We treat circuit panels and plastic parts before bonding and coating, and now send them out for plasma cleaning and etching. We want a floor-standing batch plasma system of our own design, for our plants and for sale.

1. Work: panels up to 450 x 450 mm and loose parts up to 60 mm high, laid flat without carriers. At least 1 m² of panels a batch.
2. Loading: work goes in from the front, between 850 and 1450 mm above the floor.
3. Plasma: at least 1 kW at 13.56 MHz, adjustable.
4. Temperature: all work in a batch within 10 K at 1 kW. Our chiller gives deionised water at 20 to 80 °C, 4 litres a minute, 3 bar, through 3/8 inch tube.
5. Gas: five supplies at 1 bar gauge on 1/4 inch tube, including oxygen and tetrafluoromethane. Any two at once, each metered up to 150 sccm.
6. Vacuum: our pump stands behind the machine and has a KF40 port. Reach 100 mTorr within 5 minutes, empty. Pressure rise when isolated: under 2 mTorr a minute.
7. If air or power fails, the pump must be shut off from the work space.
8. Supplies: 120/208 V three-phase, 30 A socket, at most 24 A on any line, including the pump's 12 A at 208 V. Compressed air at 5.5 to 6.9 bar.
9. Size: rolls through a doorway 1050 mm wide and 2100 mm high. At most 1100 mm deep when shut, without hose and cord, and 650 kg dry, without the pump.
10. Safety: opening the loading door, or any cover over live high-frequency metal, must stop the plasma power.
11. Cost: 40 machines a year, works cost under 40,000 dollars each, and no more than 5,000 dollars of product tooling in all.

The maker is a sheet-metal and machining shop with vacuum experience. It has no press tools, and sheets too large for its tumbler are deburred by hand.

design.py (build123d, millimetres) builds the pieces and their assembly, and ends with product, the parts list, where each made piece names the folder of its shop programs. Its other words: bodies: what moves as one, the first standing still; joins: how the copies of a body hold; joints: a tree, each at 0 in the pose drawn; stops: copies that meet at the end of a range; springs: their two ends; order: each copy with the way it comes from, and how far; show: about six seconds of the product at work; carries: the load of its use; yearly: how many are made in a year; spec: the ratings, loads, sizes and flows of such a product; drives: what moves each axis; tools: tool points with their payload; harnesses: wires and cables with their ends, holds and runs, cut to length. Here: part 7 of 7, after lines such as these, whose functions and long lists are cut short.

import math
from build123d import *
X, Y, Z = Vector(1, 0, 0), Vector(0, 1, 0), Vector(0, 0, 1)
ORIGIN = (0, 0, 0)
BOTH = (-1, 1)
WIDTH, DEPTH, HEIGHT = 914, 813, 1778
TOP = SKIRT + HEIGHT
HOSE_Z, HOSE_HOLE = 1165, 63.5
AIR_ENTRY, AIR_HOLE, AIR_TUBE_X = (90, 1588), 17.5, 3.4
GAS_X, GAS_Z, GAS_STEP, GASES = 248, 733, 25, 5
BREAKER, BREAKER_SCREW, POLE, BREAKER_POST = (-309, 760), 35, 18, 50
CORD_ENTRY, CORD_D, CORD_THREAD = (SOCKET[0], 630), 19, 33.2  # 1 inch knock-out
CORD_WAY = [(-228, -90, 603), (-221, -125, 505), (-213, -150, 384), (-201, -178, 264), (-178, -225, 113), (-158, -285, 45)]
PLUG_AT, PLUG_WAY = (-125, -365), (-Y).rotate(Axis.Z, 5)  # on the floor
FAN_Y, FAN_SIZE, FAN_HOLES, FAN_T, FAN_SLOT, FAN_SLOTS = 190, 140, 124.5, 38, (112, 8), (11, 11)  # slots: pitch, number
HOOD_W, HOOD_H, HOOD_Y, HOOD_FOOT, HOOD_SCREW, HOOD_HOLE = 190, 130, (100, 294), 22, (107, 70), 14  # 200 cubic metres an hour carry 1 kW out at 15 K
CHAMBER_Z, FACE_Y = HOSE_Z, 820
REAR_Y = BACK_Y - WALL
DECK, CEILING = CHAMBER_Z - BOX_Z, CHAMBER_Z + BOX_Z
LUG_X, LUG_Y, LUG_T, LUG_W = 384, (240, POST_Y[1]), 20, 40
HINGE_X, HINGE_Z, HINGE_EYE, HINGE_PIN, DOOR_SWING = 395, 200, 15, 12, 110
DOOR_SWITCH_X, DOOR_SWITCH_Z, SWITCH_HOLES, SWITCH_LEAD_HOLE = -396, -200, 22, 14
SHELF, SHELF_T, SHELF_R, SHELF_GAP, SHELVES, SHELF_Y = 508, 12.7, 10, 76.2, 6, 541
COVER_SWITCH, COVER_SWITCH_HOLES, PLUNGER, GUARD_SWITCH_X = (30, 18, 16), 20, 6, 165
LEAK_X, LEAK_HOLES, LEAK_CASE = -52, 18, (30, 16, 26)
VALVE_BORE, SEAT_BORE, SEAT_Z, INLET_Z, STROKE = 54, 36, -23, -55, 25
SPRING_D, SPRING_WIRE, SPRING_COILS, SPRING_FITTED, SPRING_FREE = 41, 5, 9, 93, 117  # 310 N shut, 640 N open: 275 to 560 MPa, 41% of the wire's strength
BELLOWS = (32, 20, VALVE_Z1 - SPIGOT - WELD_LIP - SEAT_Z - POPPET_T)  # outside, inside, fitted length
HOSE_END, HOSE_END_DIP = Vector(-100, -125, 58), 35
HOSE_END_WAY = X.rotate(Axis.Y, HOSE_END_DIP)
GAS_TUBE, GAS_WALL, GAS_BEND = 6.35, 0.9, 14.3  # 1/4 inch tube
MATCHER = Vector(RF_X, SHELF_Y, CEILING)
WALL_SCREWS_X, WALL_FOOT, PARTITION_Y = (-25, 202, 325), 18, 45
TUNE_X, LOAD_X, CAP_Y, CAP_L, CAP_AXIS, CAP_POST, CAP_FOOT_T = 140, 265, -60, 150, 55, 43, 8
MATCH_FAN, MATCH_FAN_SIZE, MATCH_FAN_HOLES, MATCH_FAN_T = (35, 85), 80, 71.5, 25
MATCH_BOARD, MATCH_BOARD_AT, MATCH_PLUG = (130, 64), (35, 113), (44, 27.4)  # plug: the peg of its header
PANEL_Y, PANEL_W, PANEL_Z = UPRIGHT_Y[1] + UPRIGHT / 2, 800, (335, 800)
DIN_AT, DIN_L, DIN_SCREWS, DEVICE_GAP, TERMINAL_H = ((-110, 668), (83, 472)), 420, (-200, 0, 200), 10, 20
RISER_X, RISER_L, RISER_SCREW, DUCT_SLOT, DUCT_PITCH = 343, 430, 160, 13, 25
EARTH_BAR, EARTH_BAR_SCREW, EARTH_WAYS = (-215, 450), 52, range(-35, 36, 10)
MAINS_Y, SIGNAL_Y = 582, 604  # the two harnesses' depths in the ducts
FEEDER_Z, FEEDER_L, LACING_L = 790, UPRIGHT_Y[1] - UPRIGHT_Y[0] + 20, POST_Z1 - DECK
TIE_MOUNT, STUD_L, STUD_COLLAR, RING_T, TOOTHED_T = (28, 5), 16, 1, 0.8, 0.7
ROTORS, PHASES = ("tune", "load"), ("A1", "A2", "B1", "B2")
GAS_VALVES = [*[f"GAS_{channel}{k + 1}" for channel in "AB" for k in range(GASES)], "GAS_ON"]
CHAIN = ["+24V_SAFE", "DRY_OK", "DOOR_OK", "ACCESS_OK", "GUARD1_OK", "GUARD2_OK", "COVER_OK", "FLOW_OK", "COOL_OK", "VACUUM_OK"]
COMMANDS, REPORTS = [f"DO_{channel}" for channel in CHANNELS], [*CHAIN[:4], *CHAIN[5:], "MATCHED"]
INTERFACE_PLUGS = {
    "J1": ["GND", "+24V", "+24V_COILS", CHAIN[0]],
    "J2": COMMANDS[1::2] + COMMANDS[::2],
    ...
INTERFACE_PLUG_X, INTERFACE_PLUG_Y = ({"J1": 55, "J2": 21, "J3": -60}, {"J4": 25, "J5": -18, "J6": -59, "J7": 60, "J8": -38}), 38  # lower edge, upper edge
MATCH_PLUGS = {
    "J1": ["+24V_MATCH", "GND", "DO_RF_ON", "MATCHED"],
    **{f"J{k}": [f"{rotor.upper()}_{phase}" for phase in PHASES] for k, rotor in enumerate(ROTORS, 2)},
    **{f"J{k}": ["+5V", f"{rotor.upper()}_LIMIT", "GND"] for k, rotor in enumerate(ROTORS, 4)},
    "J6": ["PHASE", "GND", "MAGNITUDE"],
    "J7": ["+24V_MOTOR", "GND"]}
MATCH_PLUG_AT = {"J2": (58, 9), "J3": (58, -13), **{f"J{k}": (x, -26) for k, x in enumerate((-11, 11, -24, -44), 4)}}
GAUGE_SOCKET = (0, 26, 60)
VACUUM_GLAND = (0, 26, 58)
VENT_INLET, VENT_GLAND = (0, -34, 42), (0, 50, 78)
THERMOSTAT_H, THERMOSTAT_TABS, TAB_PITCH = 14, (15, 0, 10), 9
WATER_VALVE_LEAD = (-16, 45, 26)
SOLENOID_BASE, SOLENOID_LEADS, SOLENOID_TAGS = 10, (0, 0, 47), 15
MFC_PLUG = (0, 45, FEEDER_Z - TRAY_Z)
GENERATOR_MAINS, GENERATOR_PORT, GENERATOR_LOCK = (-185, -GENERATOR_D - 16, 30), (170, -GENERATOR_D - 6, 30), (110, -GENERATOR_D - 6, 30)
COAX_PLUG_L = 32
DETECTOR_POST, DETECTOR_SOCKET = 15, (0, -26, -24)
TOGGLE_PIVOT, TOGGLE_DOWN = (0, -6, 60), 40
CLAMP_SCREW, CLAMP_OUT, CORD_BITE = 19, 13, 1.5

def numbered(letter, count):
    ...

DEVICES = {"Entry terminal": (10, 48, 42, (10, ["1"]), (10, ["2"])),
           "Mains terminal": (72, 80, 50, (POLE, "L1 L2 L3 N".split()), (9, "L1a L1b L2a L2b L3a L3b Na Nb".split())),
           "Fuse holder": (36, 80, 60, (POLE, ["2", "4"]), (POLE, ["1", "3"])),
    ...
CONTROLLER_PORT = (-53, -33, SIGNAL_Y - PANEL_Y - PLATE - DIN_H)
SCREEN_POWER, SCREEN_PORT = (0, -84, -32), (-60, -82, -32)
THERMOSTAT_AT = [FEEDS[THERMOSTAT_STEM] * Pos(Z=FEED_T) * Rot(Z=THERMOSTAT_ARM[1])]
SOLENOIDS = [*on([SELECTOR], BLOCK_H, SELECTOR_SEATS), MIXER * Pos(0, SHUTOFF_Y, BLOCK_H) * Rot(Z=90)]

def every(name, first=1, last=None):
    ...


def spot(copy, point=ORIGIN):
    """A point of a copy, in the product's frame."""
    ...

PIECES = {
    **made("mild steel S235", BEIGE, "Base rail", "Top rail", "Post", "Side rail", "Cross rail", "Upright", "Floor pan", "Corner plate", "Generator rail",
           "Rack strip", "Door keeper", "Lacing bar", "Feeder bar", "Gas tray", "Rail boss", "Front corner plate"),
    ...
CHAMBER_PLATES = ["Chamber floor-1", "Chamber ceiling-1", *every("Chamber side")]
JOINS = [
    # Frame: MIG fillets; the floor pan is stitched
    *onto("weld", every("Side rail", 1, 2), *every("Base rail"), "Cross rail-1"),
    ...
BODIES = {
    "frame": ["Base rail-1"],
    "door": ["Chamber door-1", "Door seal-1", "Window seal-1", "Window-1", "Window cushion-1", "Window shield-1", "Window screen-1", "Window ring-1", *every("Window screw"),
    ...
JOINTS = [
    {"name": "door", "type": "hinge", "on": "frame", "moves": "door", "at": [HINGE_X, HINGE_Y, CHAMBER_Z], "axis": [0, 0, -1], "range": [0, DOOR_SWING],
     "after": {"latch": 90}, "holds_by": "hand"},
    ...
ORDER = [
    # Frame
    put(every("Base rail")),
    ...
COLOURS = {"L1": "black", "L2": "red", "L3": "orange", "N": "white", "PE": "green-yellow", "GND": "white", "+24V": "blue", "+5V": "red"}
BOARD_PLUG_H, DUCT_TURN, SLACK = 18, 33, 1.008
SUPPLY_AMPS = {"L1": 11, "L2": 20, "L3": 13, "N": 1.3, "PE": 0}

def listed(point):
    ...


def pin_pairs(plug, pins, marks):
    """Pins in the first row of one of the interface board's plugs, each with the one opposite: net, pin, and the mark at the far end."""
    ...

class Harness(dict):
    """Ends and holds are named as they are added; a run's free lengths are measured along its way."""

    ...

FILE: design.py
def mains_cord():
    cord = Harness("Mains cord", "Mains plug-1")
    cord.end("plug", "Mains plug-1", "mould", ORIGIN, -PLUG_WAY)
    cord.end("jacket", None, "strip", (CORD_ENTRY[0], 40, CORD_ENTRY[1]), Y)
    cord.end("breaker", "Breaker-1", "ferrule", (0, -41, TERMINAL_H), -Z, row=listed(X), pitch=POLE)
    for name, copy in zip(("N", "PE"), every("Entry terminal")):
        cord.terminals(name, copy, ["1"])
    cord.run("plug", 805, *reversed(CORD_WAY), cord.hold("clamp", spot("Cord clamp-1", (0, 0, CLAMP_OUT)), Y, by="Cord clamp-1"), 53, "jacket")
    tie, = cord.ties("tails", 13)
    cord.run("jacket", 150, tie)
    for name in ("breaker", "N", "PE"):
        cord.run(tie, name)
    for pin, (net, amps) in enumerate(SUPPLY_AMPS.items(), 1):
        cord.wires("AWG10 600 V", amps, "jacket", *(("breaker", (net, pin, pin)) if pin <= 3 else (net, (net, pin, 1))))
    cord["cables"].append({"kind": "5x6 black rubber cable", "d": CORD_D, "from": "plug", "to": "jacket",
                           "cores": [[net, str(pin), str(pin), COLOURS[net], amps] for pin, (net, amps) in enumerate(SUPPLY_AMPS.items(), 1)]})
    return cord


def mains_harness():
    mains = Harness("Mains harness", "@service panel")
    heavy, feeder, branch, light = "AWG8 600 V", "AWG10 600 V", "AWG12 600 V", "AWG16 600 V"
    phases = [mains.end(f"L{k}", "Breaker-1", "ferrule", (x, 41, TERMINAL_H), Z) for k, x in enumerate((-POLE, 0, POLE), 1)]
    for name, copy in zip(("N", "PE"), every("Entry terminal")):
        mains.terminals(name, copy, ["2"])
    mains.end("pump", "Pump socket-1", "screw", (0, 28, -18), Z, row=listed(X), pitch=12)
    mains.end("generator", "Generator-1", "ferrule", GENERATOR_MAINS, -Y, row=listed(X), pitch=10)
    mains.end("frame", "Earth stud-1", "ring M6", (0, 0, STUD_COLLAR), Z, row=listed(Y))
    mains.end("chamber", "Earth screw-1", "ring M6", ORIGIN, -X, row=listed(-Z))
    mains.end("bar", "Earth bar-1", "ferrule", (0, -6, 5), -Z, row=listed(X), pins={str(k): spot("Earth bar-1", (x, -6, 5)) for k, x in enumerate(EARTH_WAYS[:-1], 1)})
    mains.on_plate.append(("bar", -1))
    mains.terminals("block in", "Mains terminal-1", "L1 L2 L3 N".split())
    mains.terminals("block out", "Mains terminal-1", "L1a L2a L2b L3a L3b Na".split())
    for net, pin in zip((*phases, "N"), "2462"):
        mains.wires(heavy if net in phases else feeder, SUPPLY_AMPS[net], net, "block in", (net, pin, net))
    for k, (load, amps, poles) in enumerate((("generator", 11, ("L1a", "L2a")), ("pump", 12, ("L2b", "L3a")), ("supply", 1.3, ("L3b", "Na"))), 1):
        nets, holder = [pole[:-1] for pole in poles], f"Fuse holder-{k}" if k < 3 else "Supply fuse-1"
        fused, switched = [f"{net}_F{k}" for net in nets], [f"{net}_K{k}" for net in nets]
        mains.wires(feeder, amps, "block out", mains.terminals(f"F{k} in", holder, "13"), *zip(nets, poles, "13"))
        mains.terminals(f"F{k} out", holder, "24")
        if load == "supply":
            mains.wires(light, amps, f"F{k} out", mains.terminals(load, "Power supply-1", ["L", "N", "PE"]), *zip(fused, "24", "LN"))
        else:
            mains.wires(branch, amps, f"F{k} out", mains.terminals(f"K{k} in", f"Contactor-{k}", "13"), *zip(fused, "24", "13"))
            mains.wires(branch, amps, mains.terminals(f"K{k} out", f"Contactor-{k}", "24"), load, *zip(switched, "24", "12"))
    mains.terminals("return", "Power supply-1", ["M2"])
    for way, (size, end, pin) in enumerate(((heavy, "PE", 2), (feeder, "frame", 1), (feeder, "chamber", 1), (branch, "generator", 3), (branch, "pump", 3),
                                            (light, "supply", "PE"), (light, "return", "M2")), 1):
        mains.wires(size, 0, "bar", end, ("PE", way, pin))
    foot, head = mains.lay_in_ducts(-1, MAINS_Y)
    above, below = mains.hold("above", (-RISER_X, MAINS_Y + 8, 795), Z), mains.hold("below", (-RISER_X, MAINS_Y, 335), Z)
    ties = mains.laced("Feeder bar-1", Y, (-130, 0, 130), 18)
    entry = mains.hold("entry", (mains.places[ties[0]].X, 110, FEEDER_Z), Y)
    mains.run(head, above)
    mains.run(above, (-RISER_X, PANEL_Y - 10, 830), *ties, entry, cover="braid")
    mains.run(above, "chamber")
    for end in (*phases, "N", "PE"):
        mains.run(entry, (mains.places[end].X, 50, 832 if end in phases else 812), end)
    mains.run(entry, "pump")
    mains.run(foot, below, "frame")
    mains.run(below, *mains.ties("mains drop", 10), *mains.ties("mains floor", 10), (-245, 215, 175), "generator", cover="braid")
    return mains


def control_wires(loom):
    """What stays on the control plate."""
    for way, row in zip(BOTH, INTERFACE_PLUG_X):
        for plug, x in row.items():
            loom.on_plate.append((loom.plug(plug, "Interface board-1", plug, (x, way * INTERFACE_PLUG_Y, BOARD_PLUG_H), Y), way))
    loom.terminals("supply", "Power supply-1", ["P2", "M1"])
    loom.terminals("plus", "Signal terminal-1", numbered("P", 6))
    loom.terminals("minus", "Signal terminal-1", numbered("M", 6))
    loom.terminals("feed", "Signal terminal-1", "P7 P8 M7 M8".split())
    loom.terminals("relay", "Safety relay-1", "A1 A2 13 14".split())
    loom.terminals("inputs", "Controller-1", ["P1", "M1", *numbered("I", len(REPORTS))])
    loom.terminals("outputs", "Controller-1", [*numbered("Q", len(COMMANDS)), "P2", "M2"])
    modules = [loom.terminals(f"module {k}", copy, "PM") for k, copy in enumerate(every("Analogue module"), 1)]
    for k, (end, plus, minus, amps) in enumerate((("supply", "P2", "M1", 5.4), ("J1", 2, 1, 4.3), ("relay", "A1", "A2", 0.1),
                                                  ("outputs", "P2", "M2", 0.1), *[(module, "P", "M", 0.25) for module in modules]), 1):
        loom.wires("AWG18", amps, "plus", end, ("+24V", f"P{k}", plus))
        loom.wires("AWG18", amps, "minus", end, ("GND", f"M{k}", minus))
    loom.wires("AWG18", 0.4, "feed", "inputs", ("+24V", "P7", "P1"), ("GND", "M7", "M1"))
    loom.wires("AWG18", 2.1, "J1", "relay", ("+24V_COILS", 3, 13), (CHAIN[0], 4, 14))
    loom.control_cable(0.01, "J2", "outputs", *[(net, INTERFACE_PLUGS["J2"].index(net) + 1, f"Q{k}") for k, net in enumerate(COMMANDS, 1)])
    loom.control_cable(0.01, "J3", "inputs", *[(net, k, f"I{k}") for k, net in enumerate(REPORTS, 1)])
    for k, copy in enumerate(every("Contactor"), 1):
        loom.wires("AWG22", 0.2, "J7", loom.terminals(f"K{k} coil", copy, ["A1", "A2"]), *pin_pairs("J7", [k], ["A2", "A1"]))
    loom.terminals("buttons", "Safety relay-1", DEVICES["Safety relay"][3][1])
    door = loom.terminals("door relay", "Door relay-1", DEVICES["Door relay"][4][1])
    loom.wires("AWG18", 0.1, "feed", door, ("+24V", "P8", "A1"), ("GND", "M8", "A2"))
    loom.wires("AWG22", 0.8, "J7", door, *pin_pairs("J7", [3, 4], "13 14 23 24".split()))
    loom.wires("AWG22", 0.03, loom.terminals("door inputs", "Door relay-1", DEVICES["Door relay"][3][1]), loom.terminals("K1 mirror", "Contactor-1", ["21", "22"]),
               ("MIRROR_1", "S33", 21), ("MIRROR_2", "S34", 22))
    for k, copy in enumerate(every("Analogue module"), 1):
        loom.terminals(f"flow {k}", copy, "V1 G1 O1 I1 C1".split())
    loom.terminals("pressure", "Analogue module-1", "V2 G2 I2 C2".split())
    loom.terminals("temperature", "Analogue module-1", ["T1", "T2"])
    loom.terminals("power", "Analogue module-2", "O2 I2 I3 C2".split())
    loom.on_plate.append((loom.end("network", "Controller-1", "RJ45", CONTROLLER_PORT, -Z, row=listed(X)), -1))


def gas_branch(loom, start):
    *ties, last = loom.laced("Feeder bar-2", Y, (95, 10, -75, -150), 10)
    over = loom.hold("over", (RISER_X, PANEL_Y - 10, 850), Y)
    loom.run(start, 84, over, *ties, cover="braid")
    for k, copy in enumerate(every("Flow controller"), 1):
        end = loom.end(f"controller {k}", copy, "D-sub 9", MFC_PLUG, Y, row=listed(X), keyed="label")
        loom.run(over, *[(322, 520, 808), (280, 518, 788), (200, 505, 786)] * (k == 1), end)  # under both feed pipes
        loom.cable("5x0.14 screened cable", 4.6, f"flow {k}", end, ("+24V_SENSOR", "V1", 3), ("GND", "G1", 4), (f"SET_{k}", "O1", 6), (f"FLOW_{k}", "I1", 2), ("COMMON", "C1", 7), amps=0.2)
    *selectors, shut_off = (loom.end(f"valve {k}", copy, "solder", SOLENOID_LEADS, Z, row=listed(place.y_axis.direction), pitch=SOLENOID_TAGS)
                            for k, (copy, place) in enumerate(zip(every("Gas solenoid"), SOLENOIDS), 1))
    for k, valve in enumerate(selectors, 1):
        loom.wires("AWG24", 0.1, "J4", valve, *pin_pairs("J4", [k], "12"))
    loom.field_cable(0.1, "J4", [len(GAS_VALVES)], shut_off)
    forks = [loom.hold(f"gas {k}", (loom.places[f"valve {k}"] + loom.places[f"valve {k + GASES}"]) / 2 + (25, 0, 15), X) for k in range(1, GASES + 1)]
    loom.run(ties[-1], forks[-1], cover="braid")
    loom.run(*reversed(forks))
    for fork, valve in zip(forks * 2, selectors):
        loom.run(fork, valve)
    loom.run(over, (285, 490, 838), shut_off)
    loom.run(ties[-1], last)
    water_branch(loom, last)


def water_branch(loom, start):
    rail = loom.ties("water", 6)
    loom.run(start, (350, 115, 810), *rail, loom.end("water", "Water valve-1", "lead", WATER_VALVE_LEAD, Z))
    loom.run(rail[-1], (65, 20, 828), *loom.ties("sump", 4), loom.end("leak", "Leak switch-1", "lead", (0, LEAK_CASE[1] / 2, LEAK_CASE[2] / 2), Z))
    loom.field_cable(0.2, "J4", [len(GAS_VALVES) + 1], "water")
    loom.field_cable(0.15, "J6", [1], "leak")


def top_branch(loom, start):
    (ceiling,), (gauges,), ahead, post = loom.ties("ceiling", 13), loom.ties("gauges", 5), loom.ties("ceiling front", 9), loom.ties("buttons", 6)
    riser = loom.laced("Lacing bar-1", Z, range(60, 541, 120), 13)
    loom.run(start, *riser, ceiling, cover="braid")
    behind, edge = loom.ties("pilot", 8), loom.ties("ceiling rear", 4)
    covers = [loom.end(f"cover {k}", copy, "lead", (0, COVER_SWITCH[1] / 2, COVER_SWITCH[2] / 2), out) for k, (copy, out) in enumerate(zip(every("Cover switch"), (Z, Z, X)), 1)]
    loom.run(ceiling, gauges, *behind, loom.end("pilot", "Pilot valve-1", "lead", (-11, 30, 11), -X))
    loom.run(behind[1], *edge, (-GUARD_SWITCH_X + 25, REAR_Y + 10, CEILING + 25), covers[0])
    loom.run(behind[2], (GUARD_SWITCH_X - 22, REAR_Y + 3, CEILING + 22), covers[1])
    loom.run(behind[1], covers[2])
    for pin, end in enumerate(covers, 3):
        loom.field_cable(0.15, "J6", [pin], end)
    loom.run(gauges, loom.end("vent", "Vent valve-1", "lead", VENT_GLAND, Y))
    loom.run(ceiling, loom.end("gauge", "Pirani gauge-1", "D-sub 9", GAUGE_SOCKET, Y, row=listed(X), keyed="label"))
    loom.run(ceiling, loom.end("vacuum", "Vacuum switch-1", "lead", VACUUM_GLAND, Y))
    loom.run(ceiling, *loom.ties("ceiling side", 10), *ahead, *post, cover="braid")
    loom.run(ahead[0], loom.end("screen port", "Touch screen-1", "RJ45", SCREEN_PORT, -Z, row=listed(X)))
    loom.run(ahead[1], loom.end("screen", "Touch screen-1", "pluggable 5.08 2", SCREEN_POWER, -Z, row=listed(X)))
    loom.run(ahead[3], loom.plug("matcher", "Match board-1", "J1", (MATCH_PLUG[0], MATCH_BOARD[1] / 2 + 8, 5), Y))
    for name, tie in zip(("Stop", "Power"), post):
        loom.run(tie, loom.end(f"{name.lower()} button", f"{name} button-1", "ferrule", (0, 0, -48), -Y, row=listed(X), pitch=4.5))
    for pin, end, amps in ((1, "screen", 0.9), (4, "vacuum", 0.05), (5, "pilot", 0.1), (6, "vent", 0.3)):
        loom.field_cable(amps, "J5", [pin], end)
    loom.field_cable(0.6, "J5", [2, 3], "matcher", "2143")
    for end, nets, marks in (("stop button", ("STOP_A1", "STOP_A2", "STOP_B1", "STOP_B2"), "S11 S12 S21 S22"), ("power button", ("RESET_1", "RESET_2", "LAMP", "GND"), "S33 S34 X1 X2")):
        loom.control_cable(0.03, "buttons", end, *zip(nets, marks.split(), "1234"))
    loom.cable("4x0.14 screened cable", 4.3, "pressure", "gauge", ("+24V_SENSOR", "V2", 3), ("GND", "G2", 4), ("PRESSURE", "I2", 5), ("COMMON", "C2", 8), amps=0.05)
    loom.cable("Cat6 patch cable", 5, "network", "screen port")


DOOR_PLUG = (DOOR_SWITCH_X, FACE_Y - 60, CHAMBER_Z + DOOR_SWITCH_Z)
DOOR_NETS = ("DOOR_A1", "DOOR_A2", "DOOR_B1", "DOOR_B2")


def door_switch_lead():
    lead = Harness("Door switch lead", "Door switch-1")
    lead.run(lead.end("switch", "Door switch-1", "lead", ORIGIN, -Y), lead.end("plug", None, "Micro-Fit 2x2", DOOR_PLUG, Y, row=listed(X), mates="Control harness.door"))
    lead.wires("AWG22", 0.05, "switch", "plug", *zip(DOOR_NETS, "1234", "1234"))
    return lead

def interlock_branch(loom, start):
    across, along, post = loom.ties("front rail", 10), loom.ties("side rail", 9), loom.ties("rear post", 5)
    corner = loom.hold("corner", (-LUG_X, 710, DECK - 10), Z)
    loom.run(start, *loom.ties("under chamber", 10), (RISER_X + 10, 730, 815), *across, (15 - LUG_X, 735, 806), corner, *along, cover="braid")
    loom.run(across[-1], *loom.ties("access", 4), loom.end("access", "Door switch-2", "lead", (0, 18, 5), Z))
    loom.run(corner, loom.end("door", None, "Micro-Fit 2x2", DOOR_PLUG, -Y, row=listed(X), mates="Door switch lead.plug"))
    loom.run(along[-1], *post, loom.end("coolant", "Flow switch-1", "lead", (-8, 20, 30), -X))
    loom.run(post[-1], loom.end("thermocouple", "Thermocouple-1", "lead", (0, 0, 35), -X))
    cut_out = loom.end("thermostat", "Thermostat-1", "spade 4.8", THERMOSTAT_TABS, THERMOSTAT_AT[0].x_axis.direction,
                       row=listed(THERMOSTAT_AT[0].y_axis.direction), pitch=TAB_PITCH, fitted_in_place=True)  # crimped once the cable is through its bushing
    loom.run(along[-1], Vector(spot("Lead bushing-1")), cut_out)
    loom.control_cable(0.03, "door inputs", "door", *zip(DOOR_NETS, "S11 S12 S21 S22".split(), "1234"))
    for pin, end in ((2, "access"), (6, "coolant"), (7, "thermostat")):
        loom.field_cable(0.15, "J6", [pin], end)
    loom.cable("2x0.22 thermocouple cable", 3.6, "temperature", "thermocouple", ("TC+", "T1", 1), ("TC-", "T2", 2))


def generator_branch(loom, start):
    behind = loom.ties("fan", 7)
    loom.run(start, *loom.ties("signal drop", 7), *loom.ties("signal floor", 7), *behind, cover="braid")
    loom.run(behind[0], loom.end("generator", "Generator-1", "D-sub 25", GENERATOR_PORT, -Y, row=listed(X)))
    loom.run(behind[1], loom.end("lock", "Generator-1", "pluggable 3.81 2", GENERATOR_LOCK, -Y, row=listed(X)))
    loom.run(behind[1], 86, Vector(spot("Lead bushing-2")), loom.end("fan", "Cabinet fan-1", "JST XH 2", (FAN_SIZE / 2, 0, HOOD_HOLE), X, row=listed(Y), fitted_in_place=True))
    loom.field_cable(0.85, "J8", [2], "fan")
    loom.field_cable(0.02, "J8", [1], "lock")
    loom.cable("4x0.14 screened cable", 4.3, "power", "generator", ("RF_SET", "O2", 13), ("FORWARD", "I2", 10), ("REFLECTED", "I3", 11), ("COMMON", "C2", 25))
    loom.field_cable(0.02, "J8", [3], "generator", (4, 9))


def control_harness():
    loom = Harness("Control harness", "@control panel")
    control_wires(loom)
    foot, head = loom.lay_in_ducts(1, SIGNAL_Y)
    above = loom.hold("above", (RISER_X, SIGNAL_Y, 795), Z)
    loom.run(head, above)
    for branch in (gas_branch, top_branch, interlock_branch):
        branch(loom, above)
    generator_branch(loom, foot)
    return loom


def match_plug(harness, plug):
    return harness.plug(plug, "Match board-1", plug, (*MATCH_PLUG_AT[plug], 10), Z, keyed="label")


def motor_lead(k):
    lead, plug = Harness(f"{ROTORS[k - 1].capitalize()} motor", "Board screw-1"), f"J{k + 1}"
    over = [MATCHER + (TUNE_X - 25, PARTITION_Y + 20, 98), *lead.ties("motor", 4)] if k > 1 else [115]
    lead.run(match_plug(lead, plug), *over, lead.end("motor", f"Stepper case-{k}", "JST PH 4", (0, 27, -34.5), Z, row=listed(X)), cover="twisted")
    lead.wires("AWG24", 0.4, plug, "motor", *[(net, pin, pin) for pin, net in enumerate(MATCH_PLUGS[plug], 1)])
    return lead


def matcher_harness():
    """Lies flat on the base, between the two capacitors."""
    loom = Harness("Matcher harness", "Board screw-1")
    hole = Vector(spot("Partition bushing-1"))
    ties = loom.ties("matcher", 5)
    gather, inside = loom.hold("gather", MATCHER + (100, 66, 38), X), loom.hold("inside", hole - Y * 12, Y)
    loom.run(gather, hole + Y * 5, inside, *ties)
    far = [*[(inside, loom.end(f"{rotor} limit", copy, "lead", (0, 0, 19), -Y), 0.02) for rotor, copy in zip(ROTORS, every("Limit sensor"))],
           (ties[-1], loom.end("detector", "RF detector-1", "JST XH 3", DETECTOR_SOCKET, -Z, row=listed(X)), 0.01),
           (ties[-1], loom.end("fan", "Matcher fan-1", "lead", (-MATCH_FAN_SIZE / 2, -28, 20), X), 0.1)]
    for k, (fork, end, amps) in enumerate(far, 4):
        plug = match_plug(loom, f"J{k}")
        loom.run(plug, loom.places[plug] + (20, -5, 22), gather)
        loom.run(fork, end)
        ways = [(net, pin, pin) for pin, net in enumerate(MATCH_PLUGS[f"J{k}"], 1)]
        loom.cable(f"{len(ways)}x0.14 screened PTFE cable", 2.6, f"J{k}", end, *ways, amps=amps)
    return loom


def bond(name, after, first, second, length):
    """An earth lead between two studs, each with the way in which it leaves."""
    lead = Harness(name, after)
    a, b = (lead.end(f"stud {k}", f"Earth stud-{k}", "ring M6", (0, 0, STUD_COLLAR), out) for k, out in (first, second))
    lead.run(a, length, b)
    lead.wires("AWG10 flex", 0, a, b, ("PE", 1, 1))
    return lead


def rf_cable():
    coax = Harness("RF cable", "Coax plug-2")
    a, b = (coax.end(name, plug, "mould", (0, 0, COAX_PLUG_L), -Y) for name, plug in zip(("generator", "matcher"), every("Coax plug")))
    coax.run(b, 270, *coax.ties("coax", 10), *coax.ties("coax rail", 10), (-135, 125, 350), a)
    coax.cable("coax RG-393", 9.9, a, b)
    return coax


def air_tube(name, after, length, first, points, last):
    """last: a fitting, or the side of the rear bushing through which the tube leaves."""
    tube = Harness(name, after)
    tube.end("a", first[0], "fitting", *first[1:])
    if last in BOTH:
        tube.end("b", None, "open", (AIR_ENTRY[0] - 14 + 4 * last, -70, AIR_ENTRY[1] - 24), (0.3, 0.8, 0.5))
        points = [*points, *[(AIR_ENTRY[0] + AIR_TUBE_X * last, y, AIR_ENTRY[1]) for y in (40, 0)]]
    else:
        tube.end("b", last[0], "fitting", *last[1:])
    tube.run("a", length, *points, "b")
    tube.cable("clear PU hose", GAS_TUBE, "a", "b")
    return tube


HARNESSES = [
    mains_cord(), mains_harness(), control_harness(), matcher_harness(), motor_lead(1), motor_lead(2), door_switch_lead(), rf_cable(),
    bond("Service panel bond", "@service panel", (2, Z), (3, -Z), 140),
    bond("Service door bond", "@lower front", (4, -Z), (5, Z), 260),
    air_tube("Air supply", "@upper rear", 365, ("Air regulator-1", (-36, 0, 21), -X), [(130, 165, AIR_ENTRY[1])], 1),
    air_tube("Vent gas", "@upper rear", 475, ("Vent valve-1", VENT_INLET, -Y), [], -1),
    air_tube("Pilot air", "Air bracket screw-1", 295, ("Air regulator-1", (36, 0, 21), X), [(340, 165, 1592), (280, 128, 1585), (215, 128, 1545)], ("Pilot valve-1", (9, 0, 38), -Y)),
    air_tube("Valve air", "Air bracket screw-1", 410, ("Pilot valve-1", (-9, 0, 38), -Y), [(160, 125, 1510), (105, 145, 1420), (100, 154, 1270)], ("Push fitting-1", (0, 0, 18), X)),
]

product = {
    "name": "Industrial plasma processing system",
    "yearly": 40,
    "pieces": PIECES,
    "bodies": BODIES,
    "joins": JOINS,
    "joints": JOINTS,
    "stops": [
        {"joint": "door", "at": 0, "between": ["Chamber door-1", "Chamber flange-1"]},  # under vacuum; by hand it stops on its seal
        {"joint": "door", "at": DOOR_SWING, "between": ["Hinge arm-1", "Hinge bracket-1"]},
        {"joint": "latch", "at": 0, "between": ["Latch lever-1", "Latch keeper-1"]},
        {"joint": "latch", "at": 90, "between": ["Latch lever-1", "Latch stop pin-1"]},
        {"joint": "isolation valve", "at": 0, "between": ["Poppet-1", "Valve body-1"]},  # its seal holds it up to 0.2 off the seat
        {"joint": "isolation valve", "at": STROKE, "between": ["Piston-1", "Spring cap-1"]},
        {"joint": "service door", "at": 0, "between": ["Service door-1", "Post-3"]},
        {"joint": "service door", "at": 180, "between": ["Door hinge leaf-1", "Fixed hinge leaf-1"]},
    ],
    "springs": [
        {"copy": "Valve spring-1", "from": ["poppet", spot("Valve spring-1")], "to": ["frame", spot("Valve spring-1", (0, 0, SPRING_FITTED))]},
        {"copy": "Bellows-1", "from": ["poppet", spot("Bellows-1")], "to": ["frame", spot("Bellows-1", (0, 0, BELLOWS[2]))]},  # welded at both ends
    ],
    "drives": [
        # 5.5 to 6.9 bar under the piston, of which spring and bellows take 710 N when it is open; the spring alone shuts it
        {"joint": "isolation valve", "by": ["Valve cylinder-1", "Piston-1"], "rated": 1030, "peak": 1300, "speed": 100, "brake": False},
        *[{"joint": name, "by": [f"Stepper case-{k}", f"Stepper shaft-{k}"], "rated": 0.2, "peak": 0.26, "speed": 90, "brake": False} for k, name in enumerate(ROTORS, 1)],
    ],
    # The shelves' rated load is an estimate
    "tools": [{"on": shelf, "at": spot(shelf, (0, 0, SHELF_T / 2)), "payload_kg": 5} for shelf in every("Electrode", 1, SHELVES - 1)],
    "carries": [{"on": [shelf], "newtons": 50} for shelf in every("Electrode", 1, SHELVES - 1)],
    "harnesses": HARNESSES,
    "order": ORDER,
    "show": [
        {"move": {"breaker": 2 * TOGGLE_DOWN, "latch": 90}, "seconds": 0.5},
        {"move": {"door": DOOR_SWING}, "seconds": 1.5},
        {"move": {"door": 0}, "seconds": 1.5},
        {"move": {"latch": 0, "power button": 3}, "seconds": 0.5},
        {"move": {"isolation valve": STROKE, "power button": 0}, "seconds": 0.5},
        {"move": {"tune": 70, "load": -60}, "seconds": 1},
        {"move": {"tune": -20, "load": 30}, "seconds": 1},
        {"move": {"isolation valve": 0}, "seconds": 0.5},
    ],
    "spec": {
        "grams": 544000,
        "size": [WIDTH, None, TOP],
        "volts": 208, "watts": 1200, "mbar": 0.067, "bar": 3, "range_c": [20, 90],  # watts: RF output, for 4.9 kVA from the mains; bar and range: the coolant's
        "meets": ["O2 plasma", "CF4"],
        "vacuum": [*CHAMBER_PLATES, "Chamber back-1", "Chamber flange-1", "Chamber door-1", "Window-1", "Valve body-1"],
        "wetted": [*every("Electrode"), *every("Coolant manifold"), "Supply pipe-1", "Return pipe-1"],
        "flows": [
            {"of": "vacuum", "bar": 1, "in": [0, REAR_Y + 5, HOSE_Z + INLET_Z], "out": spot("Hose adapter-1", (0, 0, -20)),
             "open": {"isolation valve": STROKE}, "shut": {"isolation valve": 0}},
            # Deionised water with a non-ionic inhibitor, as the RF and the mixed metals ask
            {"of": "water", "bar": 3, "in": spot("Water union-2", (0, 0, 18)), "out": spot("Water union-1", (0, 0, 18)), "bore": 6},
            {"of": "process gas", "bar": 1, "in": spot("Gas union-1", (0, 0, 10)), "out": spot("Gas lance-1", (0, 0, 20))},
        ],
        "loads": [{"in": "Valve cylinder-1", "bar": 6.9}, {"in": "Coolant manifold-1", "bar": 3}],
        "work": [{"drive": "isolation valve", "by": "fluid", "out": "isolation valve", "travel": STROKE, "newtons": 300, "rated": 1030}],
        "mates": [["Hose adapter-2", "KF40 flange", list(HOSE_END), list(HOSE_END_WAY)], ["Outlet stub-1", "KF40 flange", spot("Outlet stub-1"), [0, -1, 0]],
                  *[[stub, "KF16 flange", spot(stub), [0, 0, 1]] for stub in every("Gauge stub")],
                  ["RF detector-1", "N jack", spot("RF detector-1", (0, 0, 20)), [0, -1, 0]]],
    },
}
